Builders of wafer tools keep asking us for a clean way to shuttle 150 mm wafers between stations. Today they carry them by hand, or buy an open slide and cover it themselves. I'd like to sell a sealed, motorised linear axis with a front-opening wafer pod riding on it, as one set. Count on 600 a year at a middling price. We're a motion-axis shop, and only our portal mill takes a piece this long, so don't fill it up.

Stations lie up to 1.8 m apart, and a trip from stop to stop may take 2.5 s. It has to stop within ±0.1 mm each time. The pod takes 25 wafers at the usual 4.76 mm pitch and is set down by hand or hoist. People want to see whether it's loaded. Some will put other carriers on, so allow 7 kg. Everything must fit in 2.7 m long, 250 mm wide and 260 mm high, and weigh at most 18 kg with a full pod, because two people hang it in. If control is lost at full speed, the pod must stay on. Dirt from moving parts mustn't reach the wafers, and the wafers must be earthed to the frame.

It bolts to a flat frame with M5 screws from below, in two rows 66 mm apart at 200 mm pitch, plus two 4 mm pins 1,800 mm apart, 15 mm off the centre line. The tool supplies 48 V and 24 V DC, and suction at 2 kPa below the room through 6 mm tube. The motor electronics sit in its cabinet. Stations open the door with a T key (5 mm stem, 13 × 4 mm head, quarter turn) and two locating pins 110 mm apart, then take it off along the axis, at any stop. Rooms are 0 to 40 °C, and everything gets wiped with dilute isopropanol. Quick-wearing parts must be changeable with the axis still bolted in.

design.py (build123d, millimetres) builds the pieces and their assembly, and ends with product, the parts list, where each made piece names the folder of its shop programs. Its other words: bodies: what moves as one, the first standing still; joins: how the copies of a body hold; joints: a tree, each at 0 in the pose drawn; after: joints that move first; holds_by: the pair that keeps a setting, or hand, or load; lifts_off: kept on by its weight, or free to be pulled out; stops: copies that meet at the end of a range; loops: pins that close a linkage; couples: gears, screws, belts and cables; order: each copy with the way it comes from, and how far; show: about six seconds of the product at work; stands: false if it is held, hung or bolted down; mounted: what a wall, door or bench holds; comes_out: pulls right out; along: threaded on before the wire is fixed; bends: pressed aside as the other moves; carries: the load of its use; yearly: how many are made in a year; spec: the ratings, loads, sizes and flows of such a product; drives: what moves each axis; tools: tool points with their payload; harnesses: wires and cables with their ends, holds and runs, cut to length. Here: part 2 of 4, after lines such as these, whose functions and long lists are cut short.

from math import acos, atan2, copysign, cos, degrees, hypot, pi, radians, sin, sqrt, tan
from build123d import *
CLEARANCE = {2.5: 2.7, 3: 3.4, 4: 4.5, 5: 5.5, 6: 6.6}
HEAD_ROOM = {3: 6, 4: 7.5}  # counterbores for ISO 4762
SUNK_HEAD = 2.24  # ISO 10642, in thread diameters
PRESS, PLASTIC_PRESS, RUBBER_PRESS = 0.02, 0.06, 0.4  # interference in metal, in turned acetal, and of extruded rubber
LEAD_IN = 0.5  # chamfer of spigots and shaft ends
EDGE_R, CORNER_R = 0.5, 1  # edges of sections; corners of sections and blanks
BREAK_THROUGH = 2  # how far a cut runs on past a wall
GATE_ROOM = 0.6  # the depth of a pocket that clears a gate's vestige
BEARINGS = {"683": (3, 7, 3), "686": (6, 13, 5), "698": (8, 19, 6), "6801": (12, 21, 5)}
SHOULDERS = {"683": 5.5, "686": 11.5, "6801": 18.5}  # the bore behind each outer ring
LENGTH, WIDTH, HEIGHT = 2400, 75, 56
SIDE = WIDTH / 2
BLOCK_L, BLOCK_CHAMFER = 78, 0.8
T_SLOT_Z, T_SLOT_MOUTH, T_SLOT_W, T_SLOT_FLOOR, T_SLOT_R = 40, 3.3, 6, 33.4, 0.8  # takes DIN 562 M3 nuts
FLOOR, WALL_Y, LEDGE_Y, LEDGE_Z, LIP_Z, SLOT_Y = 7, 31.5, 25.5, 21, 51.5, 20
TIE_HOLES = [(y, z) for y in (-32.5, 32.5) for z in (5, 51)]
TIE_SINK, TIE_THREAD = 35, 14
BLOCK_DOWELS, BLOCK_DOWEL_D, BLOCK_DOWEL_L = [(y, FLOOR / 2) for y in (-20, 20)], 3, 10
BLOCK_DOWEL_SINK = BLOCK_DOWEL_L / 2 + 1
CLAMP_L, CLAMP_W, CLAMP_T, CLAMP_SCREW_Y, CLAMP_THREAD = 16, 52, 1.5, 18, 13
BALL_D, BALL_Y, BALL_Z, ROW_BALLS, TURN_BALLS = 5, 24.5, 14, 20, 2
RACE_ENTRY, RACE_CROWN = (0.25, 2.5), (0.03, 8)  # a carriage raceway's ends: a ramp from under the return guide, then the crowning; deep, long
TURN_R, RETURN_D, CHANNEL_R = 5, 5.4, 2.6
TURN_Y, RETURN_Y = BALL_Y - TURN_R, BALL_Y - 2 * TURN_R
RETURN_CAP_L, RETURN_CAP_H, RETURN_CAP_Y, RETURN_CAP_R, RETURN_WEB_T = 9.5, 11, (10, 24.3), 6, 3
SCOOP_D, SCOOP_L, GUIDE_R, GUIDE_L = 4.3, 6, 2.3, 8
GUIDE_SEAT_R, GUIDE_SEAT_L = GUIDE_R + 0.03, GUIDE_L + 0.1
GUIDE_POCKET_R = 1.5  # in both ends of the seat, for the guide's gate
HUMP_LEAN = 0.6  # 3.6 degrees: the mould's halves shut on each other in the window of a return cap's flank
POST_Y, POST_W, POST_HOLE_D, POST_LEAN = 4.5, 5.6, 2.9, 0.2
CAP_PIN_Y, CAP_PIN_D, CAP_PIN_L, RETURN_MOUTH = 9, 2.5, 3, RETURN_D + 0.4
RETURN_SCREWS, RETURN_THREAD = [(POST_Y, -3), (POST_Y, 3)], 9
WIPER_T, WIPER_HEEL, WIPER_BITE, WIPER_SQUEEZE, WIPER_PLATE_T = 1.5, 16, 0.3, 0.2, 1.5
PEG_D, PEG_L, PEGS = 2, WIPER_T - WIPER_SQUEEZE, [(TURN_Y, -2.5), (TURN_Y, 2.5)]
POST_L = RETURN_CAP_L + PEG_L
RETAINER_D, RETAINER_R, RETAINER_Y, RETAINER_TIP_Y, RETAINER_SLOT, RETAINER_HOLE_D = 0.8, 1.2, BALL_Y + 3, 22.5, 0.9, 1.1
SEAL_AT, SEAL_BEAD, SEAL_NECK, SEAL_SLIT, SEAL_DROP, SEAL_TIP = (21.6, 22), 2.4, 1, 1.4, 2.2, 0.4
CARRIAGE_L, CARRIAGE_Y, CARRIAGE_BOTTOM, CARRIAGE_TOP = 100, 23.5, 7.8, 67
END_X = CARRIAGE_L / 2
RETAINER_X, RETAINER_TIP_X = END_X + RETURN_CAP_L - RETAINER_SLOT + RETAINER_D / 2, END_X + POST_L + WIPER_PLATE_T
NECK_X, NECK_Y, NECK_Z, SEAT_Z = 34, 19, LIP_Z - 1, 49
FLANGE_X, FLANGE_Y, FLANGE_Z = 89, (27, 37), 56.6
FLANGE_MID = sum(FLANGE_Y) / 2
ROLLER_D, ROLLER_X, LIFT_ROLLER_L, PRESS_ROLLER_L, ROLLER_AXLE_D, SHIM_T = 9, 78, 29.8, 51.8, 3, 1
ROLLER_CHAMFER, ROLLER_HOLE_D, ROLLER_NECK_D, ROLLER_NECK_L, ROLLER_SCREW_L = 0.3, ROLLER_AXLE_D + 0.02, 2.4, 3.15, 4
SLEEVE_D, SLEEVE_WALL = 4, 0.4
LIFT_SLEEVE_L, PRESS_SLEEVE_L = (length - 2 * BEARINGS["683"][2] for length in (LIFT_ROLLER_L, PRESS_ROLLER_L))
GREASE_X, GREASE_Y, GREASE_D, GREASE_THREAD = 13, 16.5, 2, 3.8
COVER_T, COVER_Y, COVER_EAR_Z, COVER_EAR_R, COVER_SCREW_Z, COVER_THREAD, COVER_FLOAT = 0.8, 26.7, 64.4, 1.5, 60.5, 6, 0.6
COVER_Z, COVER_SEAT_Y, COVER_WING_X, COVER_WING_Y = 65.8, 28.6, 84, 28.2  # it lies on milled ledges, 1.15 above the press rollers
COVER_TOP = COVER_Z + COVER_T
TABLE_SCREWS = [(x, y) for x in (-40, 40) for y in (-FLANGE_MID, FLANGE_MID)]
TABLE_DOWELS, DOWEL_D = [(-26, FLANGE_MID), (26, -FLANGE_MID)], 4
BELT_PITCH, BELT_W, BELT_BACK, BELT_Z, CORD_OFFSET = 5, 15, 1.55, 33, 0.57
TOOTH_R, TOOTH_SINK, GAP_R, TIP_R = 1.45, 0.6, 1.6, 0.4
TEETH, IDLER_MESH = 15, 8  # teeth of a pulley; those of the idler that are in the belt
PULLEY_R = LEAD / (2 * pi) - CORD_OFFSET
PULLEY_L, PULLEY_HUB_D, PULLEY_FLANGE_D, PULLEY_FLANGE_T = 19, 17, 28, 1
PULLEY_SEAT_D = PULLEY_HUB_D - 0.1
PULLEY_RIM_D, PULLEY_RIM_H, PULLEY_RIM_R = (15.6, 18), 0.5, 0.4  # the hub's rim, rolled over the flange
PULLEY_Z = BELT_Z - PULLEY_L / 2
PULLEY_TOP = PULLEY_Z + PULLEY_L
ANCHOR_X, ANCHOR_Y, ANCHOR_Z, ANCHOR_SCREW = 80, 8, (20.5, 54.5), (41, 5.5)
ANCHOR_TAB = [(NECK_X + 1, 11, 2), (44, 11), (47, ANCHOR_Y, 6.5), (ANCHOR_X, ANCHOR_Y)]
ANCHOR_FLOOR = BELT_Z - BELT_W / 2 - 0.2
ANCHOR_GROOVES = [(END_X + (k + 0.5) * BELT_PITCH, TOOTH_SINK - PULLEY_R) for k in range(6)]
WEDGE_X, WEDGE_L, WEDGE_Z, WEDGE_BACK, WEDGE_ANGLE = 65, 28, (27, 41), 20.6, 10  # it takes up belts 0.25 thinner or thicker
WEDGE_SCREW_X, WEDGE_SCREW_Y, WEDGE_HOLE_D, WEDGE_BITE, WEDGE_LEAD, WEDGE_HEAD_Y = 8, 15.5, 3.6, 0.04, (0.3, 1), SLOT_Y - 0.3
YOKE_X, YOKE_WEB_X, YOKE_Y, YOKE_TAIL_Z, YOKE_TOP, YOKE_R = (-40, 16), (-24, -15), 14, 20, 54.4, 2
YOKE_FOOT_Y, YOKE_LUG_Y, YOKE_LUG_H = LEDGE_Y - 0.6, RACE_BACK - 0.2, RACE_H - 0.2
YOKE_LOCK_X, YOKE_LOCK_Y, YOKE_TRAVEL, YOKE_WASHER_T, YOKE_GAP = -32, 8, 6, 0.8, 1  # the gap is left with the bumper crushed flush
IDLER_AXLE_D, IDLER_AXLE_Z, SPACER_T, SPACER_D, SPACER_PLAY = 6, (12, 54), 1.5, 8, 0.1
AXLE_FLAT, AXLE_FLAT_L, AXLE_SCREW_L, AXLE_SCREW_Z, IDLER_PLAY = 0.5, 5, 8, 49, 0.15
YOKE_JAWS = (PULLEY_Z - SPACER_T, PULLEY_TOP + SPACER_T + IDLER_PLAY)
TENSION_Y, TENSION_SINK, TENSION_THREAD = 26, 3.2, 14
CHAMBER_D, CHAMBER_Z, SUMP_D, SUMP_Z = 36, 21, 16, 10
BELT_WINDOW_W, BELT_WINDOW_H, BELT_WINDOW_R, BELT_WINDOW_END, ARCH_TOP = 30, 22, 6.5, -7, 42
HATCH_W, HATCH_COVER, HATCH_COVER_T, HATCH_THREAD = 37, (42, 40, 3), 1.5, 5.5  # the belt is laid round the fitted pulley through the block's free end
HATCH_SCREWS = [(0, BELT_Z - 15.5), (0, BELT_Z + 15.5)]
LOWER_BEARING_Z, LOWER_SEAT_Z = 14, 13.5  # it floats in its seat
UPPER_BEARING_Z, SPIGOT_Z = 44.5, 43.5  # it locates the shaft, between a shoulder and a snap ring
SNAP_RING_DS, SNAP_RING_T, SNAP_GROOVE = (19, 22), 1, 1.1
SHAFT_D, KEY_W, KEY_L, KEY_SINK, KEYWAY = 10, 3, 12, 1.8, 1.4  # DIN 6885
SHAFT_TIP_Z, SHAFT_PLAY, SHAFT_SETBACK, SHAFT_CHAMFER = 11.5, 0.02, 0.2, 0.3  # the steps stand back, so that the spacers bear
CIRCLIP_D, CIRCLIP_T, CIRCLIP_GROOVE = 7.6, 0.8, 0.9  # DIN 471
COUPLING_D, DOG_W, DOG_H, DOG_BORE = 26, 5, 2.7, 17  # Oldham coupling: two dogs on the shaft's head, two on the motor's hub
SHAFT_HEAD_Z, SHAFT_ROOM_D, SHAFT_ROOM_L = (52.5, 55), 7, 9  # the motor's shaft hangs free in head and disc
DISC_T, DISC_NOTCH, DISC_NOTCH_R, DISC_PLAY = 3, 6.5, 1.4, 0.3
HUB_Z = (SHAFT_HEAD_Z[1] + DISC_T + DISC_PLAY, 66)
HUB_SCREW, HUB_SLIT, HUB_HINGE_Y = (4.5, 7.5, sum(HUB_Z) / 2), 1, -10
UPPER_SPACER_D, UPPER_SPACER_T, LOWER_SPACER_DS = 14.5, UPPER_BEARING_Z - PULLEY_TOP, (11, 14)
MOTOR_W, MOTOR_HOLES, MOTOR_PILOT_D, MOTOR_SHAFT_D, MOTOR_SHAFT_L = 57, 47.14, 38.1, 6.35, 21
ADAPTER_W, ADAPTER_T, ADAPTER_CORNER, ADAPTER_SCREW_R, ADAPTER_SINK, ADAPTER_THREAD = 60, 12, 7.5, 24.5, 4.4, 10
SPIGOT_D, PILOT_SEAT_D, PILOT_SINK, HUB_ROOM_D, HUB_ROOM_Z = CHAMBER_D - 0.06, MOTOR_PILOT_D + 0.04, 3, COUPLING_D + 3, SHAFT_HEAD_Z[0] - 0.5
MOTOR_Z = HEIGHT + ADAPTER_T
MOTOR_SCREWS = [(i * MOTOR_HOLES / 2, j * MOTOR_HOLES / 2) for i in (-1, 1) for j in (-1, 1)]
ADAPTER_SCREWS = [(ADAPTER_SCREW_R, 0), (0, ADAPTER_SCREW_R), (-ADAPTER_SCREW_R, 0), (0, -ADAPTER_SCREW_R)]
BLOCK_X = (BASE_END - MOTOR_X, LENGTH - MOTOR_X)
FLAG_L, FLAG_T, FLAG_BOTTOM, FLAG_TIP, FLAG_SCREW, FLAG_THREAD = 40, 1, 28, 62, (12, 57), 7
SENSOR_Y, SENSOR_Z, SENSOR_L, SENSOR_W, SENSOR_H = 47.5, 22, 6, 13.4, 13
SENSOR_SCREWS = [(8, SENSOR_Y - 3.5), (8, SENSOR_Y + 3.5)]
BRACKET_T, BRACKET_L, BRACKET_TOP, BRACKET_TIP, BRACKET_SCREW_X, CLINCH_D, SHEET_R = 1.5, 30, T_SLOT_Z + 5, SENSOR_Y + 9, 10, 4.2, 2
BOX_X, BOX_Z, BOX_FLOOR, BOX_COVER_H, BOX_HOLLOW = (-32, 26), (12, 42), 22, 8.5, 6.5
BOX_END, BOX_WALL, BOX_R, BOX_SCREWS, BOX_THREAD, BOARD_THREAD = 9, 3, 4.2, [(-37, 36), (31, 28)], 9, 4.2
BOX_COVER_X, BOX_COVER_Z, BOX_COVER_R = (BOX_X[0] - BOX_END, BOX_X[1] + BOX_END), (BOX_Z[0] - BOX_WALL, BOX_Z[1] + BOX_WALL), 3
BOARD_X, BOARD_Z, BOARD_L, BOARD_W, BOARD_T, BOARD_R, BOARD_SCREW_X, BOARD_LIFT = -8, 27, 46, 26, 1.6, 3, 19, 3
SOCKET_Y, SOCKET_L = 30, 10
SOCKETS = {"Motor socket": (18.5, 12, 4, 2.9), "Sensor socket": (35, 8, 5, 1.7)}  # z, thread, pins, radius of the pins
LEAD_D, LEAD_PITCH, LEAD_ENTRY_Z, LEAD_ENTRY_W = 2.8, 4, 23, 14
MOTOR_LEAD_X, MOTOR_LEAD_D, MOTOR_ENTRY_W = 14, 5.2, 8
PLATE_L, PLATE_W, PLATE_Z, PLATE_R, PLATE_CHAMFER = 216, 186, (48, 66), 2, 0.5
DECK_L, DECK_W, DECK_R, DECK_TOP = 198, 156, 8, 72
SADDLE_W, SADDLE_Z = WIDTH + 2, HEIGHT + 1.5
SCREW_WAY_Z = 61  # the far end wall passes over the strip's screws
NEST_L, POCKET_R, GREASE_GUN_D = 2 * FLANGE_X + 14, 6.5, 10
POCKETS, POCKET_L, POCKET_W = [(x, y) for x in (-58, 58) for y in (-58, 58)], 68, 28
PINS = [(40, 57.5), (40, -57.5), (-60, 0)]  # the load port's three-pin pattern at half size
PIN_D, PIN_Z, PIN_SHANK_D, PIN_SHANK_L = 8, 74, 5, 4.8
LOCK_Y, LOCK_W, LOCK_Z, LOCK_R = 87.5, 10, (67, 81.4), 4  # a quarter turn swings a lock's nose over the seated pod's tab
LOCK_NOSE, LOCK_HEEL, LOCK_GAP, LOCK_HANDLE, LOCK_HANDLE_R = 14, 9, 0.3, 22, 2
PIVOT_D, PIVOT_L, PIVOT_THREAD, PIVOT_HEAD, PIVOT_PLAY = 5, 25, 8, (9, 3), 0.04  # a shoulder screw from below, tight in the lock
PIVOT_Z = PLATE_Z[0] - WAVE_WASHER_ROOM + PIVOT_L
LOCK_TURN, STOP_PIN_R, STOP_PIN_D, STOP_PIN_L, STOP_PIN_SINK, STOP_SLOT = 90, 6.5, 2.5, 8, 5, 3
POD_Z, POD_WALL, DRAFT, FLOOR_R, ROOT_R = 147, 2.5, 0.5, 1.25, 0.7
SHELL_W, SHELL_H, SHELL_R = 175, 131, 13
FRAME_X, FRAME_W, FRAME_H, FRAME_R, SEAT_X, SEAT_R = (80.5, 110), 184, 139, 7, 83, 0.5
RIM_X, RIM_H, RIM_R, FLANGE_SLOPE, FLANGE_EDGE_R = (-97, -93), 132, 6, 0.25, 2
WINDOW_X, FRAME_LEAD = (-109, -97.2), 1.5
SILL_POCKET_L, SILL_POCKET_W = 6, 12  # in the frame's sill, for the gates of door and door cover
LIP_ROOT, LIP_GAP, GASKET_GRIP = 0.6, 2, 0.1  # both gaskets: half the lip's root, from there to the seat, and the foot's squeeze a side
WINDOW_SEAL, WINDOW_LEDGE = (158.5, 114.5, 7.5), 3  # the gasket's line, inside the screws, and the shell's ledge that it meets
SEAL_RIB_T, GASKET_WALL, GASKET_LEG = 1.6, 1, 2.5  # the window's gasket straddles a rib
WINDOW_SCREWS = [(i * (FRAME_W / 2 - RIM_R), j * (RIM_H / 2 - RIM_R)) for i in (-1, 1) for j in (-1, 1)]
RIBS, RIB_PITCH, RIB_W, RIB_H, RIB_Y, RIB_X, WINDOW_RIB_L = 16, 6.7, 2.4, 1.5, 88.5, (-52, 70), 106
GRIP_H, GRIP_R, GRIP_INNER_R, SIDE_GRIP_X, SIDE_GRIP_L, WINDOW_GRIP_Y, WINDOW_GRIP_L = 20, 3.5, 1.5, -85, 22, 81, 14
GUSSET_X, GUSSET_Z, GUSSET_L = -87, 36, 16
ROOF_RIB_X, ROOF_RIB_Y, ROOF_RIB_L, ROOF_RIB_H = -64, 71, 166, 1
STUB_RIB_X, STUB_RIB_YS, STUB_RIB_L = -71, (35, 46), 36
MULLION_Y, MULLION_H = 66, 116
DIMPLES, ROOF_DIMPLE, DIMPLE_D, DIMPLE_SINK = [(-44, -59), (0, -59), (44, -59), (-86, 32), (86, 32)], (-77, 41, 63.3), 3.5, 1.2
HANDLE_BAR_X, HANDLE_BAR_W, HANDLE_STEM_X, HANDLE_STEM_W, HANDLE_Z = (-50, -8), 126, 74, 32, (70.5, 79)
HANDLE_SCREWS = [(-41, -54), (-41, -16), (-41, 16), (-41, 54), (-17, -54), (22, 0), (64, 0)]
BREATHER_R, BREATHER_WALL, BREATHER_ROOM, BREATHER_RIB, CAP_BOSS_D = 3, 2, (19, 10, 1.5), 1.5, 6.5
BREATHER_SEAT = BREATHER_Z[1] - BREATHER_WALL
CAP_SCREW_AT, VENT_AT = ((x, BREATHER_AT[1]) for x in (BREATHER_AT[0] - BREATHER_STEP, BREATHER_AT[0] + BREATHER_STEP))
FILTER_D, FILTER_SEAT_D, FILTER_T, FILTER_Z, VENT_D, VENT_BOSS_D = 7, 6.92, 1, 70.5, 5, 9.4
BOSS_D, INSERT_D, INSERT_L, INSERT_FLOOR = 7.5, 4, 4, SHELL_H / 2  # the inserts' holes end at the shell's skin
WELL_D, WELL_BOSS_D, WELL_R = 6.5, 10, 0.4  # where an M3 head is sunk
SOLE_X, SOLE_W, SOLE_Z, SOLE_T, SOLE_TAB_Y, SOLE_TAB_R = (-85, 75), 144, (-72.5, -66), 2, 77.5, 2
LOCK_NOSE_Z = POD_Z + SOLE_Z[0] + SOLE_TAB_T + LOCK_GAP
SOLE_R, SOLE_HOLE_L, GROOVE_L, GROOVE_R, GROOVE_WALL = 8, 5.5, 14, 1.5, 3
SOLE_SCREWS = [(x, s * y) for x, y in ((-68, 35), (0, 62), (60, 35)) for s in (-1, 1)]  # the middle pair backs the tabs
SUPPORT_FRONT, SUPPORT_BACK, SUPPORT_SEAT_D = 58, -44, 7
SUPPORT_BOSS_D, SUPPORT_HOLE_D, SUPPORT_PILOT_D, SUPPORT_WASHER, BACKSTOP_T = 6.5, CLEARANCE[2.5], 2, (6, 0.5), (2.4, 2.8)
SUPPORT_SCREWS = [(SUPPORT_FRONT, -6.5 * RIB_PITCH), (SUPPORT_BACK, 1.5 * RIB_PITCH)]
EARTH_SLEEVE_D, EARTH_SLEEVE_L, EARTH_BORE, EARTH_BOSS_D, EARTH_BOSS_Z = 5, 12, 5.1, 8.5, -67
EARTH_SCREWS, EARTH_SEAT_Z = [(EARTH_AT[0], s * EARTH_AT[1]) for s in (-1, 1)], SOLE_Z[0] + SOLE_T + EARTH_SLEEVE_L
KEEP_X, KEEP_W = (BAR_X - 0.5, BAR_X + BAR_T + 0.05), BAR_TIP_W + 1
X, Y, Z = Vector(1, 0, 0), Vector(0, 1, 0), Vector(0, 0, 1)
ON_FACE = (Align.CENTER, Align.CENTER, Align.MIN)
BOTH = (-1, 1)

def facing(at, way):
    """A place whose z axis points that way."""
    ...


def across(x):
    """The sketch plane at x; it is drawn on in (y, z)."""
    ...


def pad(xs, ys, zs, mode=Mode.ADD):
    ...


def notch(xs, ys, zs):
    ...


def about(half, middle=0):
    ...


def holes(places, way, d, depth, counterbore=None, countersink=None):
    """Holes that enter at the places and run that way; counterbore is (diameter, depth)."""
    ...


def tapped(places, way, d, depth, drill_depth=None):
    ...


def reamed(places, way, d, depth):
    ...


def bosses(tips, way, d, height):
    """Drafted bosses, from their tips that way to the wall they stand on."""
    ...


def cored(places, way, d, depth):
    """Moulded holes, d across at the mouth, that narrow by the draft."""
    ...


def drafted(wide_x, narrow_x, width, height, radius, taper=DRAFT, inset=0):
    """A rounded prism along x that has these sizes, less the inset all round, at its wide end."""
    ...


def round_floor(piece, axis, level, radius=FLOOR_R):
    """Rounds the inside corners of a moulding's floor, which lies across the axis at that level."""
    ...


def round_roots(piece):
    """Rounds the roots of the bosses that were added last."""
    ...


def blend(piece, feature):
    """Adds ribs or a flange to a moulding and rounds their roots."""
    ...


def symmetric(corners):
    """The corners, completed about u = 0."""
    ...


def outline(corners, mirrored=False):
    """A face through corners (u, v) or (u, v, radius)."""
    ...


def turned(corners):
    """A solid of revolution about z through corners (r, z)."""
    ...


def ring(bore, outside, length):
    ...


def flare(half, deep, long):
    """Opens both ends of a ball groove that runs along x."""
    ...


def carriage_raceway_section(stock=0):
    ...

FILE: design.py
def make_carriage_raceway():
    """Built about the line of the balls, which take up their load gradually along its crowned ends."""
    with BuildPart() as raceway:
        extrude(Plane.YZ * carriage_raceway_section(), amount=END_X, both=True)
        flare(END_X, *RACE_CROWN)
        flare(END_X, *RACE_ENTRY)
    return raceway.part


def return_channel():
    """The half turn of the balls round the guide, and the guide's seat."""
    with BuildPart() as channel:
        with Locations((0, TURN_Y, 0)):
            add(Rot(Z=180) * turned([(0, -RETURN_D / 2), (TURN_R + RETURN_D / 2, -RETURN_D / 2, CHANNEL_R),
                                     (TURN_R + RETURN_D / 2, RETURN_D / 2, CHANNEL_R), (0, RETURN_D / 2)]))
            Cylinder(GUIDE_SEAT_R, GUIDE_SEAT_L)
            Cylinder(GUIDE_POCKET_R, GUIDE_L + 2 * GATE_ROOM)
    return channel.part


def make_return_cap():
    """Built on the carriage's end face, at the height of the balls. Each half has a pin, a post for two screws, and the hump round a channel."""
    (toe, heel), (hump, edge), lean = about(POST_W / 2, POST_Y), RETURN_CAP_Y, POST_LEAN
    with BuildPart() as cap:
        with BuildSketch():
            add(outline([(0, 0), (RETURN_WEB_T, 0), (RETURN_WEB_T, toe, ROOT_R), (POST_L, toe + lean), (POST_L, heel - lean),
                         (RETURN_WEB_T, heel, ROOT_R), (RETURN_WEB_T, hump, ROOT_R),
                         (RETURN_CAP_L, hump + HUMP_LEAN, RETURN_CAP_R), (RETURN_CAP_L, edge - HUMP_LEAN), (0, edge)]))
        extrude(amount=RETURN_CAP_H / 2, both=True)
        with BuildSketch(Plane.YZ):
            Rectangle(WIDTH, RETURN_CAP_H)
        extrude(amount=POST_L, taper=2 * DRAFT, mode=Mode.INTERSECT)
        bosses([(RETURN_CAP_L, BALL_Y, 0)], -X, SCOOP_D, SCOOP_L)  # the scoop reaches into the base raceway's groove
        bosses([(POST_L, *at) for at in PEGS], -X, PEG_D, PEG_L)
        add(return_channel(), mode=Mode.SUBTRACT)
        cored([(POST_L, *at) for at in RETURN_SCREWS], -X, POST_HOLE_D, POST_L)
        notch((RETURN_CAP_L - RETAINER_SLOT, RETURN_CAP_L), (RETAINER_TIP_Y - RETAINER_SLOT / 2, RETAINER_Y), about(RETAINER_SLOT / 2))
        with Locations(facing((LEAD_IN, CAP_PIN_Y, 0), -X)):
            add(make_dowel(CAP_PIN_D + PLASTIC_PRESS, CAP_PIN_L + LEAD_IN))
        mirror(about=Plane.XZ)
    return cap.part


def make_ball_retainer():
    """A wire outside the loaded row keeps the balls in when the carriage is off the base; its tips stand in the wiper plates."""
    corners = symmetric([(RETAINER_TIP_X, RETAINER_TIP_Y), (RETAINER_X, RETAINER_TIP_Y), (RETAINER_X, RETAINER_Y)])
    with BuildPart() as retainer:
        with BuildLine():
            FilletPolyline(*corners, radius=RETAINER_R)
        with BuildSketch(Plane(facing((*corners[0], 0), -X))):
            Circle(RETAINER_D / 2)
        sweep()
    return retainer.part


def make_return_guide():
    with BuildPart() as guide:
        with BuildSketch():
            Circle(GUIDE_R)
            split(bisect_by=Plane.YZ)
        extrude(amount=GUIDE_L / 2, both=True)
    return guide.part


def make_wiper():
    """Built flat, in (y, z) about the balls' height; its nose presses on both flanks of the base raceway."""
    top = RETURN_CAP_H / 2
    with BuildPart() as wiper:
        with BuildSketch():
            add(outline([(top, WIPER_HEEL, CORNER_R), (top, BALL_Y)], mirrored=True), rotation=-90)
            with Locations((BALL_Y, 0)):
                Circle(BALL_D / 2 + WIPER_BITE)
            with Locations(*PEGS, (RETAINER_TIP_Y, 0)):
                Circle(PEG_D / 2, mode=Mode.SUBTRACT)
        extrude(amount=WIPER_T)
    return wiper.part


def make_wiper_plate():
    """It bears on the posts and pegs of a return cap, which limit the wipers' squeeze."""
    with BuildPart() as plate:
        with BuildSketch():
            RectangleRounded(2 * BALL_Y, RETURN_CAP_H, CORNER_R)
            with Locations(*[(s * y, z) for s in BOTH for y, z in RETURN_SCREWS]):
                Circle(CLEARANCE[2.5] / 2, mode=Mode.SUBTRACT)
            with GridLocations(2 * RETAINER_TIP_Y, 0, 2, 1):
                Circle(RETAINER_HOLE_D / 2, mode=Mode.SUBTRACT)
        extrude(amount=WIPER_PLATE_T)
    return plate.part


def make_lip_seal():
    """Built about its bead; the lip wipes the base above the raceway."""
    root, reach, half = CARRIAGE_Y - SEAL_AT[0], LEDGE_Y - SEAL_AT[0] + WIPER_BITE, SEAL_NECK / 2
    with BuildPart() as seal:
        with BuildSketch(Plane.YZ):
            Circle((SEAL_BEAD + RUBBER_PRESS) / 2)
            add(outline([(0, -half), (root, -half), (reach - SEAL_TIP, -SEAL_DROP - SEAL_TIP), (reach, -SEAL_DROP), (root + half, half), (0, half)]))
        extrude(amount=END_X, both=True)
    return seal.part


def wedge_y(z):
    return -WEDGE_BACK + (WEDGE_Z[1] - z) * tan(radians(WEDGE_ANGLE))


def anchor_top():
    """The tab that lies on the carriage, and the nose over the belt's clamp."""
    return [*ANCHOR_TAB, *[(x, -y, *radius) for x, y, *radius in reversed(ANCHOR_TAB)]]


def make_far_belt_anchor():
    """A wedge presses the belt's last six teeth into the grooves."""
    (bottom, top), mouth = ANCHOR_Z, WEDGE_Z[1]
    with BuildPart() as anchor:
        with BuildSketch(across(END_X)):
            add(outline([(-CARRIAGE_Y, bottom), (ANCHOR_Y, bottom), (ANCHOR_Y, SEAT_Z), (-ANCHOR_Y, SEAT_Z), (-ANCHOR_Y, mouth), (-PULLEY_R, mouth),
                         (-PULLEY_R, ANCHOR_FLOOR), (wedge_y(ANCHOR_FLOOR), ANCHOR_FLOOR), (wedge_y(mouth), mouth), (-CARRIAGE_Y, mouth)]))
        extrude(amount=ANCHOR_X - END_X)
        with BuildSketch(Plane.XY.offset(SEAT_Z)):
            add(outline(anchor_top()))
        extrude(amount=top - SEAT_Z)
        holes([(*at, mouth) for at in ANCHOR_GROOVES], -Z, 2 * GAP_R, mouth - ANCHOR_FLOOR)
        holes([(ANCHOR_SCREW[0], s * ANCHOR_SCREW[1], top) for s in BOTH], -Z, CLEARANCE[4], top - SEAT_Z, countersink=4 * SUNK_HEAD)
        holes([(WEDGE_X + s * WEDGE_SCREW_X, -WEDGE_SCREW_Y, bottom) for s in BOTH], Z, 3, ANCHOR_FLOOR - bottom)
    return anchor.part


def make_near_belt_anchor():
    with BuildPart() as anchor:
        mirror(make_far_belt_anchor(), about=Plane.YZ)
    return anchor.part


def make_belt_wedge():
    """Its head is cut back to pass the base's slot."""
    bottom, top = WEDGE_Z
    face = -PULLEY_R - BELT_BACK + WEDGE_BITE
    with BuildPart() as wedge:
        with BuildSketch(Plane.YZ):
            add(outline([(face - WEDGE_LEAD[0], bottom), (face, bottom + WEDGE_LEAD[1]), (face, top), (wedge_y(top), top), (wedge_y(bottom), bottom)]))
            Rectangle(2 * WEDGE_HEAD_Y, 2 * HEIGHT, mode=Mode.INTERSECT)
        extrude(amount=WEDGE_L / 2, both=True)
        holes([(s * WEDGE_SCREW_X, -WEDGE_SCREW_Y, top) for s in BOTH], -Z, WEDGE_HOLE_D, top - bottom)
    return wedge.part


def roller(length):
    _, seat, width = BEARINGS["683"]
    with BuildPart() as piece:
        Cylinder(ROLLER_D / 2, length)
        chamfer(piece.edges().filter_by(GeomType.CIRCLE), ROLLER_CHAMFER)
        for s in BOTH:
            holes([(0, 0, s * length / 2)], -s * Z, SHOULDERS["683"], length / 2, counterbore=(seat - PLASTIC_PRESS, width))
    return piece.part


def make_lift_roller():
    return roller(LIFT_ROLLER_L)


def make_press_roller():
    return roller(PRESS_ROLLER_L)


def roller_sleeve(length):
    """It holds the bearings' inner rings apart, and leads the axle from one to the other."""
    return ring(SLEEVE_D - 2 * SLEEVE_WALL, SLEEVE_D, length)


def make_lift_sleeve():
    return roller_sleeve(LIFT_SLEEVE_L)


def make_press_sleeve():
    return roller_sleeve(PRESS_SLEEVE_L)


def make_roller_axle():
    """Ground to g6 for its bearings, it slides in by hand; a set screw bears in its neck."""
    with BuildPart() as axle:
        Cylinder(ROLLER_AXLE_D / 2, 2 * FLANGE_Y[1])
        chamfer(axle.edges().filter_by(GeomType.CIRCLE), ROLLER_CHAMFER)
        with Locations((0, 0, FLANGE_MID - ROLLER_NECK_L / 2)):
            add(ring(ROLLER_NECK_D, ROLLER_D, ROLLER_NECK_L), mode=Mode.SUBTRACT)
    return axle.part


def cover_ear(top):
    """An end of the cover, in (y, z), up to that height."""
    with BuildSketch() as ear:
        add(outline([(FLANGE_Y[1], FLANGE_Z, COVER_EAR_R), (FLANGE_Y[1], COVER_EAR_Z, COVER_EAR_R),
                     (COVER_Y, COVER_EAR_Z, COVER_T / 2), (COVER_Y, top)], mirrored=True))
        with Locations(*[(s * FLANGE_MID, COVER_SCREW_Z) for s in BOTH]):
            SlotCenterToCenter(COVER_FLOAT, CLEARANCE[3], rotation=90, mode=Mode.SUBTRACT)
    return ear.sketch


def cover_wings():
    with BuildSketch() as wings:
        RectangleRounded(2 * COVER_WING_X, 2 * COVER_WING_Y, CORNER_R)
    return wings.sketch


def make_carriage_cover():
    """Its wings set its height; the slots in its ears take up what the folds are off."""
    end = FLANGE_X + COVER_T
    with BuildPart() as cover:
        with BuildSketch(Plane.XZ):
            add(outline([(FLANGE_X, COVER_Z, COVER_T), (FLANGE_X, FLANGE_Z), (end, FLANGE_Z), (end, COVER_TOP, 2 * COVER_T)], mirrored=True))
        extrude(amount=COVER_Y, both=True)
        extrude(Plane.XY.offset(COVER_Z) * cover_wings(), amount=COVER_T, dir=Z)
        for s in BOTH:
            extrude(across(s * FLANGE_X) * cover_ear(COVER_Z - COVER_T), amount=COVER_T, dir=s * X)
    return cover.part


# ---- Pulleys, idler and drive end

def pulley_section():
    with BuildSketch() as section:
        Circle(PULLEY_R)
        with PolarLocations(PULLEY_R, TEETH, start_angle=90):
            SlotCenterToCenter(2 * TOOTH_SINK, 2 * GAP_R, mode=Mode.SUBTRACT)
        flanks = section.edges().filter_by(GeomType.LINE)
        fillet([flank.vertices().sort_by_distance((0, 0))[-1] for flank in flanks], TIP_R)
    return section.sketch


def pulley_body():
    bore, head = (d / 2 for d in PULLEY_RIM_D)
    rim = turned([(bore, 0), (head, 0), (head, PULLEY_RIM_H, PULLEY_RIM_R), (bore, PULLEY_RIM_H, PULLEY_RIM_R)])
    with BuildPart() as pulley:
        extrude(Plane.XY.offset(PULLEY_FLANGE_T) * pulley_section(), amount=PULLEY_L - 2 * PULLEY_FLANGE_T, dir=Z)
        Cylinder(PULLEY_SEAT_D / 2, PULLEY_L, align=ON_FACE)
        with Locations(facing((0, 0, 0), -Z), facing((0, 0, PULLEY_L), Z)):
            add(rim)
    return pulley.part


def make_drive_pulley():
    with BuildPart() as pulley:
        add(pulley_body())
        holes([(0, 0, 0)], Z, SHAFT_D, PULLEY_L)
        notch((0, SHAFT_D / 2 + KEYWAY), about(KEY_W / 2), (0, PULLEY_L))
    return pulley.part


def make_idler_pulley():
    _, seat, width = BEARINGS["686"]
    with BuildPart() as pulley:
        add(pulley_body())
        holes([(0, 0, 0)], Z, SHOULDERS["686"], PULLEY_L, counterbore=(seat - PRESS / 2, width))
        holes([(0, 0, PULLEY_L)], -Z, seat - PRESS / 2, width)
    return pulley.part


def make_pulley_flange():
    return ring(PULLEY_HUB_D, PULLEY_FLANGE_D, PULLEY_FLANGE_T)


def make_idler_yoke():
    """Built about the idler's axis; its lugs slide in the base's raceway seats."""
    (tail, nose), (web_back, web_front), (jaw_low, jaw_high) = YOKE_X, YOKE_WEB_X, YOKE_JAWS
    with BuildPart() as yoke:
        pad(YOKE_X, about(YOKE_FOOT_Y), (FLOOR, YOKE_TAIL_Z))
        pad(YOKE_X, about(YOKE_LUG_Y), about(YOKE_LUG_H / 2, BALL_Z))
        with BuildSketch(Plane.XZ):
            add(outline([(web_back, YOKE_TAIL_Z), (nose, YOKE_TAIL_Z), (nose, jaw_low), (web_front, jaw_low, YOKE_R),
                         (web_front, jaw_high, YOKE_R), (nose, jaw_high), (nose, YOKE_TOP), (web_back, YOKE_TOP)]))
        extrude(amount=YOKE_Y, both=True)
        with BuildSketch():
            with Locations(*[(YOKE_LOCK_X, s * YOKE_LOCK_Y) for s in BOTH]):
                SlotCenterToCenter(YOKE_TRAVEL, CLEARANCE[4])
        extrude(amount=YOKE_TAIL_Z, mode=Mode.SUBTRACT)
        holes([(0, 0, YOKE_TOP)], -Z, IDLER_AXLE_D, YOKE_TOP)
        holes([(0, YOKE_Y, AXLE_SCREW_Z)], -Y, 4, YOKE_Y)
        tapped([(tail, s * TENSION_Y, BALL_Z) for s in BOTH], X, 3, TENSION_THREAD)
    return yoke.part


def make_idler_axle():
    """The set screw bears in its sunk flat, so that it can neither turn nor drop."""
    with BuildPart() as axle:
        Cylinder(IDLER_AXLE_D / 2, IDLER_AXLE_Z[1] - IDLER_AXLE_Z[0], align=ON_FACE)
        chamfer(axle.edges().filter_by(GeomType.CIRCLE), LEAD_IN)
        notch(about(IDLER_AXLE_D), (IDLER_AXLE_D / 2 - AXLE_FLAT, IDLER_AXLE_D), about(AXLE_FLAT_L / 2, AXLE_SCREW_Z - IDLER_AXLE_Z[0]))
    return axle.part


def make_idler_spacer():
    return ring(IDLER_AXLE_D + SPACER_PLAY, SPACER_D, SPACER_T)


def make_idler_sleeve():
    return ring(IDLER_AXLE_D + SPACER_PLAY, SPACER_D, PULLEY_L - 2 * BEARINGS["686"][2])


def make_drive_block():
    """Built about the motor's axis."""
    near, far = BLOCK_X
    with BuildPart() as block:
        pad(BLOCK_X, about(SIDE), (0, HEIGHT))
        chamfer(block.edges().filter_by(Axis.X) + block.faces().sort_by(Axis.X)[-1].edges(), BLOCK_CHAMFER)
        holes([(0, 0, HEIGHT)], -Z, BEARINGS["698"][1], HEIGHT - LOWER_SEAT_Z, counterbore=(CHAMBER_D, HEIGHT - CHAMBER_Z))
        holes([(0, 0, LOWER_SEAT_Z)], -Z, SUMP_D, LOWER_SEAT_Z - SUMP_Z)
        with BuildSketch(across(near)):
            with Locations((0, BELT_Z)):
                RectangleRounded(BELT_WINDOW_W, BELT_WINDOW_H, BELT_WINDOW_R)
        extrude(amount=BELT_WINDOW_END - near, mode=Mode.SUBTRACT)
        with BuildSketch(across(far)):
            with Locations((0, BELT_Z)):
                RectangleRounded(HATCH_W, BELT_WINDOW_H, BELT_WINDOW_R)
        extrude(amount=-far, mode=Mode.SUBTRACT)
        tapped([(far, *at) for at in HATCH_SCREWS], -X, 3, HATCH_THREAD)
        with BuildSketch(Plane.XZ.offset(-SIDE)):  # room for the junction board
            add(box_section())
        extrude(amount=SIDE - BOX_FLOOR, mode=Mode.SUBTRACT)
        holes([(far, *at) for at in TIE_HOLES], -X, CLEARANCE[4], BLOCK_L, counterbore=(HEAD_ROOM[4], TIE_SINK))
        reamed([(near, *at) for at in BLOCK_DOWELS], X, BLOCK_DOWEL_D + PRESS, BLOCK_DOWEL_SINK)
        tapped([(*at, HEIGHT) for at in ADAPTER_SCREWS], -Z, 4, ADAPTER_THREAD)
        for z, thread, *_ in SOCKETS.values():
            holes([(far, SOCKET_Y, z)], -X, thread, far - BOX_X[1] + BREAK_THROUGH)
        tapped([(x, SIDE, z) for x, z in BOX_SCREWS], -Y, 3, BOX_THREAD)
        tapped([(BOARD_X + s * BOARD_SCREW_X, BOX_FLOOR, BOARD_Z) for s in BOTH], -Y, 2.5, BOARD_THREAD)
    return block.part


def make_hatch_cover():
    """Built flat, in (y, z)."""
    with BuildPart() as cover:
        with BuildSketch():
            with Locations((0, BELT_Z)):
                RectangleRounded(*HATCH_COVER)
            with Locations(*HATCH_SCREWS):
                Circle(CLEARANCE[3] / 2, mode=Mode.SUBTRACT)
        extrude(amount=HATCH_COVER_T)
    return cover.part


def motor_corners(width, corner):
    half = width / 2
    return symmetric([(half - corner, -half), (half, corner - half), (half, half - corner), (half - corner, half)])


def make_motor_flange():
    """The NEMA 23 seat and the upper bearing's seat open upward; the spigot centres both in the drive block."""
    _, seat, width = BEARINGS["6801"]
    with BuildPart() as flange:
        with BuildSketch(Plane.XY.offset(HEIGHT)):
            add(outline(motor_corners(ADAPTER_W, ADAPTER_CORNER)))
        extrude(amount=ADAPTER_T)
        with Locations((0, 0, SPIGOT_Z)):
            Cylinder(SPIGOT_D / 2, HEIGHT - SPIGOT_Z, align=ON_FACE)
        chamfer(flange.edges().sort_by(Axis.Z)[0], LEAD_IN)
        holes([(0, 0, MOTOR_Z)], -Z, HUB_ROOM_D, MOTOR_Z - HUB_ROOM_Z, counterbore=(PILOT_SEAT_D, PILOT_SINK))
        holes([(0, 0, HUB_ROOM_Z)], -Z, SHOULDERS["6801"], HUB_ROOM_Z - SPIGOT_Z, counterbore=(seat - PRESS / 2, HUB_ROOM_Z - UPPER_BEARING_Z))
        holes([(0, 0, UPPER_BEARING_Z + width)], Z, SNAP_RING_DS[1], SNAP_GROOVE)
        holes([(*at, MOTOR_Z) for at in MOTOR_SCREWS], -Z, 4, ADAPTER_T)
        holes([(*at, MOTOR_Z) for at in ADAPTER_SCREWS], -Z, CLEARANCE[4], ADAPTER_T, counterbore=(HEAD_ROOM[4], ADAPTER_SINK))
    return flange.part

def key_section():
    with BuildSketch(across(SHAFT_D / 2 - KEY_SINK)) as key:
        with Locations((0, BELT_Z)):
            SlotOverall(KEY_L, KEY_W, rotation=90)
    return key.sketch


def shaft_profile():
    """(r, z) from the tip: lower bearing seat, pulley seat, upper bearing seat, its shoulder, and the head."""
    steps = [(BEARINGS["698"][0], SHAFT_TIP_Z), (SHAFT_D - SHAFT_PLAY, PULLEY_Z + SHAFT_SETBACK), (BEARINGS["6801"][0], PULLEY_TOP + SHAFT_SETBACK),
             (UPPER_SPACER_D, UPPER_BEARING_Z + BEARINGS["6801"][2]), (COUPLING_D, SHAFT_HEAD_Z[0])]
    ends = [z for _, z in steps[1:]] + [SHAFT_HEAD_Z[1]]
    return [corner for (d, z), end in zip(steps, ends) for corner in ((d / 2 - SHAFT_CHAMFER, z), (d / 2, z + SHAFT_CHAMFER), (d / 2, end))]


def dogs(angle):
    with BuildSketch() as pair:
        Circle(COUPLING_D / 2)
        Circle(DOG_BORE / 2, mode=Mode.SUBTRACT)
        Rectangle(2 * COUPLING_D, DOG_W, rotation=angle, mode=Mode.INTERSECT)
    return pair.sketch


def make_drive_shaft():
    """Its head is the coupling's driven half; both bearing seats are ground to k5."""
    top = SHAFT_HEAD_Z[1]
    with BuildPart() as shaft:
        with BuildSketch(Plane.XZ):
            add(outline([(0, shaft_profile()[0][1]), *shaft_profile(), (0, top)]))
        revolve(axis=Axis.Z)
        extrude(Plane.XY.offset(top) * dogs(90), amount=DOG_H, dir=Z)
        with Locations((0, 0, LOWER_BEARING_Z - CIRCLIP_GROOVE)):
            add(ring(CIRCLIP_D, SHAFT_D, CIRCLIP_GROOVE), mode=Mode.SUBTRACT)
        holes([(0, 0, top)], -Z, SHAFT_ROOM_D, SHAFT_ROOM_L)
        extrude(key_section(), amount=KEY_W, mode=Mode.SUBTRACT)
    return shaft.part


def disc_section(stock=0):
    with BuildSketch() as section:
        Circle(COUPLING_D / 2)
        Circle(SHAFT_ROOM_D / 2, mode=Mode.SUBTRACT)
        with PolarLocations(COUPLING_D / 2, 4):
            RectangleRounded(2 * (DISC_NOTCH - stock), DOG_W - 2 * stock, DISC_NOTCH_R, mode=Mode.SUBTRACT)
    return section.sketch


def make_coupling_disc():
    """It slides without backlash on both pairs of dogs, and takes up 0.2 of offset between the shafts."""
    with BuildPart() as disc:
        extrude(disc_section(), amount=DISC_T, dir=Z)
    return disc.part


def make_coupling_hub():
    """A slit collar that clamps the motor's shaft."""
    (bottom, top), (seat, offset, level), rim = HUB_Z, HUB_SCREW, COUPLING_D / 2
    with BuildPart() as hub:
        with Locations((0, 0, bottom)):
            add(ring(MOTOR_SHAFT_D, COUPLING_D, top - bottom))
        extrude(Plane.XY.offset(bottom) * dogs(0), amount=DOG_H, dir=-Z)
        notch(about(HUB_SLIT / 2), (HUB_HINGE_Y, COUPLING_D), HUB_Z)
        holes([(rim, offset, level)], -X, CLEARANCE[3], rim, counterbore=(HEAD_ROOM[3], rim - seat))
        holes([(0, offset, level)], -X, 3, rim)
    return hub.part


def make_upper_spacer():
    return ring(BEARINGS["6801"][0] + SPACER_PLAY, UPPER_SPACER_D, UPPER_SPACER_T)


def make_lower_spacer():
    """Its nose bears on the inner ring alone."""
    bore, _, width = BEARINGS["698"]
    inside, nose, outside = (d / 2 for d in (bore + SPACER_PLAY, *LOWER_SPACER_DS))
    length = PULLEY_Z - LOWER_BEARING_Z - width
    return turned([(inside, 0), (nose, 0), (nose, SPACER_T), (outside, SPACER_T), (outside, length), (inside, length)])


# ---- Sensors and junction box

def box_section():
    return outline([(x, z, BOX_R) for x, zs in zip(BOX_X, (BOX_Z, BOX_Z[::-1])) for z in zs])


def make_junction_cover():
    """Built about the motor's axis."""
    (near, far), (low, high) = BOX_COVER_X, BOX_COVER_Z
    with BuildPart() as cover:
        with BuildSketch(Plane.XZ.offset(-SIDE)):
            add(outline([(x, z, BOX_COVER_R) for x, z in ((near, low), (far, low), (far, high), (near, high))]))
        extrude(amount=-BOX_COVER_H)
        chamfer(cover.faces().sort_by(Axis.Y)[-1].edges(), BLOCK_CHAMFER)
        with BuildSketch(Plane.XZ.offset(-SIDE)):
            add(box_section())
        extrude(amount=-BOX_HOLLOW, mode=Mode.SUBTRACT)
        notch((near, BOX_X[0] + BOX_R), (SIDE, SIDE + BOX_HOLLOW), about(LEAD_ENTRY_W / 2, LEAD_ENTRY_Z))
        notch(about(MOTOR_ENTRY_W / 2, MOTOR_LEAD_X), (SIDE, SIDE + BOX_HOLLOW), (BOX_Z[1], high))
        holes([(x, SIDE, z) for x, z in BOX_SCREWS], Y, CLEARANCE[3], BOX_COVER_H)
    return cover.part


def make_junction_board():
    with BuildPart() as board:
        with BuildSketch():
            RectangleRounded(BOARD_L, BOARD_W, BOARD_R)
            with GridLocations(2 * BOARD_SCREW_X, 0, 2, 1):
                Circle(CLEARANCE[2.5] / 2, mode=Mode.SUBTRACT)
        extrude(amount=BOARD_T)
    return board.part


def make_sensor_bracket():
    out, under = SIDE + BRACKET_T, SENSOR_Z - BRACKET_T
    with BuildPart() as bracket:
        with BuildSketch(Plane.YZ):
            add(outline([(SIDE, BRACKET_TOP), (SIDE, under, 2 * BRACKET_T), (BRACKET_TIP, under), (BRACKET_TIP, SENSOR_Z), (out, SENSOR_Z, BRACKET_T), (out, BRACKET_TOP)]))
        extrude(amount=BRACKET_L / 2, both=True)
        fillet(bracket.edges().filter_by(Axis.Y).group_by(Axis.Z)[-1] + bracket.edges().filter_by(Axis.Z).group_by(Axis.Y)[-1], SHEET_R)
        holes([(s * BRACKET_SCREW_X, SIDE, T_SLOT_Z) for s in BOTH], Y, CLEARANCE[3], BRACKET_T)
        holes([(*at, under) for at in SENSOR_SCREWS], Z, CLINCH_D, BRACKET_T)
    return bracket.part


def make_sensor_flag():
    (inner, outer), top = about(FLAG_T / 2, SENSOR_Y), PLATE_Z[0]
    with BuildPart() as flag:
        with BuildSketch(Plane.YZ):
            add(outline([(inner, FLAG_BOTTOM), (outer, FLAG_BOTTOM), (outer, top - FLAG_T, FLAG_T), (FLAG_TIP, top - FLAG_T), (FLAG_TIP, top), (inner, top, 2 * FLAG_T)]))
        extrude(amount=FLAG_L / 2, both=True)
        fillet(flag.edges().filter_by(Axis.Y).group_by(Axis.Z)[0] + flag.edges().filter_by(Axis.Z).group_by(Axis.Y)[-1], SHEET_R)
        holes([(s * FLAG_SCREW[0], FLAG_SCREW[1], top) for s in BOTH], -Z, CLEARANCE[3], FLAG_T)
    return flag.part


# ---- Pod plate

def stop_arc(side):
    """Start, middle and end of the slot in which a lock's stop pin runs."""
    half = radians(LOCK_TURN / 2)
    reach = half - (STOP_SLOT - STOP_PIN_D) / 2 / STOP_PIN_R
    return [(side * STOP_PIN_R * sin(angle), side * (LOCK_Y - STOP_PIN_R * cos(angle))) for angle in (half - reach, half, half + reach)]


def make_pod_plate():
    bottom, top = PLATE_Z
    with BuildPart() as plate:
        with BuildSketch(Plane.XY.offset(bottom)):
            RectangleRounded(PLATE_L, PLATE_W, PLATE_R)
        extrude(amount=top - bottom)
        chamfer(plate.faces().sort_by(Axis.Z)[-1].edges(), PLATE_CHAMFER)
        with BuildSketch(Plane.XY.offset(top)):
            RectangleRounded(DECK_L, DECK_W, DECK_R)
        extrude(amount=DECK_TOP - top)
        notch(about(PLATE_L / 2), about(SADDLE_W / 2), (bottom, SADDLE_Z))
        notch((0, PLATE_L / 2), about(CLAMP_W / 2), (bottom, SCREW_WAY_Z))
        with BuildSketch(Plane.XY.offset(bottom)):  # the carriage's nest, and four pockets to save weight
            RectangleRounded(NEST_L, SADDLE_W, POCKET_R)
            with Locations(*POCKETS):
                RectangleRounded(POCKET_L, POCKET_W, POCKET_R)
        extrude(amount=CARRIAGE_TOP - bottom, mode=Mode.SUBTRACT)
        deck = DECK_TOP - CARRIAGE_TOP
        holes([(*at, DECK_TOP) for at in TABLE_SCREWS], -Z, CLEARANCE[5], deck, countersink=5 * SUNK_HEAD)
        holes([(*at, DECK_TOP) for at in TABLE_DOWELS], -Z, DOWEL_D + PRESS, deck)
        holes([(*at, DECK_TOP) for at in PINS], -Z, PIN_SHANK_D, deck)
        holes([(s * GREASE_X, s * FLANGE_MID, DECK_TOP) for s in BOTH], -Z, GREASE_GUN_D, deck)
        holes([(0, s * LOCK_Y, top) for s in BOTH], -Z, PIVOT_D, top - bottom)
        with BuildSketch(Plane.XY.offset(top)):
            for s in BOTH:
                SlotArc(Edge.make_three_point_arc(*stop_arc(s)), STOP_SLOT)
        extrude(amount=STOP_SLOT, dir=-Z, mode=Mode.SUBTRACT)
        tapped([(s * FLAG_SCREW[0], FLAG_SCREW[1], bottom) for s in BOTH], Z, 3, FLAG_THREAD)
    return plate.part


def make_coupling_pin():
    """Built on the deck."""
    shank, rise = (PIN_SHANK_D + PRESS) / 2, PIN_Z - DECK_TOP
    with BuildPart() as pin:
        with BuildSketch(Plane.XZ):
            with BuildLine():
                side = Polyline((0, rise + PIN_D / 2), (0, -PIN_SHANK_L), (shank - LEAD_IN / 2, -PIN_SHANK_L), (shank, LEAD_IN - PIN_SHANK_L),
                                (shank, 0), (PIN_D / 2, 0), (PIN_D / 2, rise))
                TangentArc(side @ 1, side @ 0, tangent=(0, 1))
            make_face()
        revolve(axis=Axis.Z)
    return pin.part


def lock_corners():
    half = LOCK_W / 2
    return [(-half, half, LOCK_R), (-half, -LOCK_NOSE, LOCK_R), (half, -LOCK_NOSE, LOCK_R), (half, 0, LOCK_R),
            (LOCK_HANDLE, 0, LOCK_HANDLE_R), (LOCK_HANDLE, half, LOCK_HANDLE_R)]


def make_pod_lock():
    """Built about its pivot, shut. Open, it stands 5 clear of the tab; it can't be shut on a pod that sits high."""
    bottom, top = LOCK_Z
    with BuildPart() as lock:
        with BuildSketch(Plane.XY.offset(bottom)):
            add(outline(lock_corners()))
        extrude(amount=top - bottom)
        with BuildSketch(Plane.XY.offset(bottom)):
            with Locations((0, -LOCK_NOSE)):
                Rectangle(2 * LOCK_W, 2 * LOCK_HEEL)
            Circle(LOCK_HEEL, mode=Mode.SUBTRACT)
        extrude(amount=LOCK_NOSE_Z - bottom, mode=Mode.SUBTRACT)
        holes([(0, 0, bottom)], Z, 4, top - bottom, counterbore=(PIVOT_D, PIVOT_Z - bottom))
        reamed([(0, -STOP_PIN_R, bottom)], Z, STOP_PIN_D - PRESS / 2, STOP_PIN_SINK)
    return lock.part


# ---- Pod

def shell_tube(wide_x, narrow_x, inset=0):
    """It narrows toward the window by the draft, and its corners keep their radius."""
    with BuildPart() as tube:
        with BuildSketch(across(wide_x)):
            Rectangle(SHELL_W - 2 * inset, SHELL_H - 2 * inset)
        extrude(amount=narrow_x - wide_x)
        draft(tube.faces().filter_by(Axis.X, reverse=True), across(wide_x), -DRAFT)
        fillet(tube.edges().group_by(Axis.X)[1], SHELL_R - inset)
    return tube.part


def shell_room():
    """The wafers' room, the window's opening behind it, and the door's seat before it."""
    with BuildPart() as room:
        add(shell_tube(SEAT_X, RIM_X[0] + POD_WALL, POD_WALL))
        fillet(room.faces().sort_by(Axis.X)[0].edges(), ROOT_R)
        add(shell_tube(SEAT_X, RIM_X[0], POD_WALL + WINDOW_LEDGE))
        add(drafted(FRAME_X[1], SEAT_X, FRAME_W, FRAME_H, FRAME_R, inset=POD_WALL))
        fillet(room.faces().filter_by(Axis.X).sort_by(Axis.X)[-2].outer_wire().edges(), SEAT_R)
        add(drafted(FRAME_X[1], FRAME_X[1] - POD_WALL, FRAME_W, FRAME_H, FRAME_R, 45, POD_WALL - FRAME_LEAD))  # leads the door in
        with Locations((0, 0, POD_WALL - FRAME_H / 2)):
            add(drafted(FRAME_X[1], FRAME_X[1] - SILL_POCKET_L, SILL_POCKET_W, 2 * GATE_ROOM, SEAT_R))
    return room.part


def shell_flange(face, back, height, radius):
    """Its back slopes toward the tube, as draft for the mould's slides."""
    inset = (FRAME_X[0] - back) * tan(radians(DRAFT)) + POD_WALL / 2
    with BuildPart() as flange:
        with BuildSketch(across(back)) as edge:
            RectangleRounded(FRAME_W, height, radius)
        with BuildSketch(across(back + copysign(FLANGE_SLOPE, back - face))):
            RectangleRounded(SHELL_W - 2 * inset, SHELL_H - 2 * inset, SHELL_R - POD_WALL / 2)
        loft()
        extrude(edge.sketch, amount=face - back)
    return flange.part


def rib_field(length):
    """Level ribs between two upright ones."""
    with BuildSketch() as field:
        with GridLocations(0, RIB_PITCH, 1, RIBS):
            Rectangle(length, RIB_W)
        with GridLocations(length, 0, 2, 1):
            Rectangle(RIB_W, (RIBS - 1) * RIB_PITCH + RIB_W)
    return field.sketch


def grip_frame(length):
    with BuildSketch() as frame:
        RectangleRounded(length, GRIP_H, GRIP_R)
        RectangleRounded(length - 2 * RIB_W, GRIP_H - 2 * RIB_W, GRIP_INNER_R, mode=Mode.SUBTRACT)
    return frame.sketch


def make_pod_shell():
    roof, handle_seat, vent_top, sole_seat = SHELL_H / 2 - POD_WALL, HANDLE_Z[1] - POD_WALL, FILTER_Z + FILTER_T, SOLE_Z[0] + SOLE_T
    with BuildPart() as shell:
        add(shell_tube(FRAME_X[0], RIM_X[1]))
        blend(shell, shell_flange(*reversed(FRAME_X), FRAME_H, FRAME_R))
        fillet(shell.edges().filter_by_position(Axis.X, *about(0.01, FRAME_X[0])), FLANGE_EDGE_R)
        blend(shell, shell_flange(*RIM_X, RIM_H, RIM_R))
        with BuildSketch(Plane.XZ):
            with Locations((sum(RIB_X) / 2, 0)):
                add(rib_field(RIB_X[1] - RIB_X[0]))
            with Locations(*SUPPORT_SCREWS):
                Circle(SUPPORT_SEAT_D / 2)
        blend(shell, extrude(amount=RIB_Y, both=True, mode=Mode.PRIVATE))
        with BuildSketch(Plane.XZ):
            with Locations((SIDE_GRIP_X, 0)):
                add(grip_frame(SIDE_GRIP_L))
            with Locations(*[(GUSSET_X, s * GUSSET_Z) for s in BOTH]):
                SlotOverall(GUSSET_L, RIB_W)
        extrude(amount=RIB_Y, both=True)
        with BuildSketch(Plane.XY.offset(roof)):
            with Locations(*[((RIM_X[1] + FRAME_X[0]) / 2, s * ROOF_RIB_Y) for s in BOTH]):
                SlotOverall(ROOF_RIB_L, RIB_W)
            with Locations((ROOF_RIB_X, 0)):
                Rectangle(RIB_W, 2 * ROOF_RIB_Y)
            with Locations(*[(STUB_RIB_X, s * y) for s in BOTH for y in STUB_RIB_YS]):
                SlotOverall(STUB_RIB_L, RIB_W)
        blend(shell, extrude(amount=POD_WALL + ROOF_RIB_H, mode=Mode.PRIVATE))
        bosses([(*at, handle_seat) for at in HANDLE_SCREWS], -Z, BOSS_D, handle_seat - roof)
        round_roots(shell)
        bosses([(*CAP_SCREW_AT, BREATHER_SEAT)], -Z, CAP_BOSS_D, BREATHER_SEAT - roof)
        bosses([(*VENT_AT, vent_top)], -Z, VENT_BOSS_D, vent_top - roof)
        bosses([(*at, sole_seat) for at in SOLE_SCREWS], Z, BOSS_D, -roof - sole_seat)
        round_roots(shell)
        bosses([(*at, EARTH_BOSS_Z) for at in EARTH_SCREWS], Z, EARTH_BOSS_D, -roof - EARTH_BOSS_Z)
        round_roots(shell)
        add(shell_room(), mode=Mode.SUBTRACT)
        notch(KEEP_X, about(FRAME_W), about(KEEP_W / 2))  # the latch bars' keeps
        holes([(RIM_X[0], *at) for at in WINDOW_SCREWS], X, INSERT_D, INSERT_L + FLANGE_SLOPE)
        cored([(*at, handle_seat) for at in HANDLE_SCREWS], -Z, INSERT_D, handle_seat - INSERT_FLOOR)
        cored([(*CAP_SCREW_AT, BREATHER_SEAT)], -Z, INSERT_D, BREATHER_SEAT - INSERT_FLOOR)
        holes([(*VENT_AT, vent_top)], -Z, VENT_D, vent_top - roof + POD_WALL, counterbore=(FILTER_SEAT_D, FILTER_T))
        cored([(*at, sole_seat) for at in SOLE_SCREWS], Z, INSERT_D, SOLE_HOLE_L)
        holes([(*at, EARTH_BOSS_Z) for at in EARTH_SCREWS], Z, EARTH_BORE, EARTH_SLEEVE_L)
        holes([ROOF_DIMPLE], Z, DIMPLE_D, POD_WALL)
        holes([(x, -RIB_Y, z) for x, z in SUPPORT_SCREWS], Y, SUPPORT_HOLE_D, 2 * RIB_Y)
    return shell.part


def seal_rib():
    crest, root = RIM_X[0] - LIP_GAP - GASKET_WALL, WINDOW_X[0] + FLANGE_EDGE_R
    with BuildPart() as rib:
        add(drafted(crest, root, *WINDOW_SEAL, -DRAFT, -SEAL_RIB_T / 2))
        add(drafted(crest, root, *WINDOW_SEAL, DRAFT, SEAL_RIB_T / 2), mode=Mode.SUBTRACT)
    return rib.part


def make_pod_window():
    face, rim = WINDOW_X
    with BuildPart() as window:
        add(drafted(rim, face, FRAME_W, RIM_H, RIM_R, 2 * DRAFT))
        fillet(window.faces().sort_by(Axis.X)[0].edges(), FLANGE_EDGE_R)
        add(drafted(rim, face + POD_WALL, FRAME_W, RIM_H, RIM_R, 2 * DRAFT, POD_WALL), mode=Mode.SUBTRACT)
        bosses([(rim, *at) for at in WINDOW_SCREWS], -X, WELL_BOSS_D, rim - face - FLANGE_EDGE_R)
        round_floor(window, Axis.X, face + POD_WALL)
        cored([(rim, *at) for at in WINDOW_SCREWS], -X, WELL_D, rim - face - POD_WALL)
        fillet(window.edges(Select.LAST).group_by(Axis.X)[0], WELL_R)
        blend(window, seal_rib())
        with BuildSketch(across(face)):
            add(rib_field(WINDOW_RIB_L))
            with GridLocations(2 * MULLION_Y, 0, 2, 1):
                Rectangle(RIB_W, MULLION_H)
            with GridLocations(2 * WINDOW_GRIP_Y, 0, 2, 1):
                add(grip_frame(WINDOW_GRIP_L))
        blend(window, extrude(amount=RIB_H, both=True, mode=Mode.PRIVATE))
        holes([(face, *at) for at in WINDOW_SCREWS], X, CLEARANCE[3], POD_WALL)
        holes([(face, *at) for at in DIMPLES], X, DIMPLE_D, DIMPLE_SINK)
    return window.part
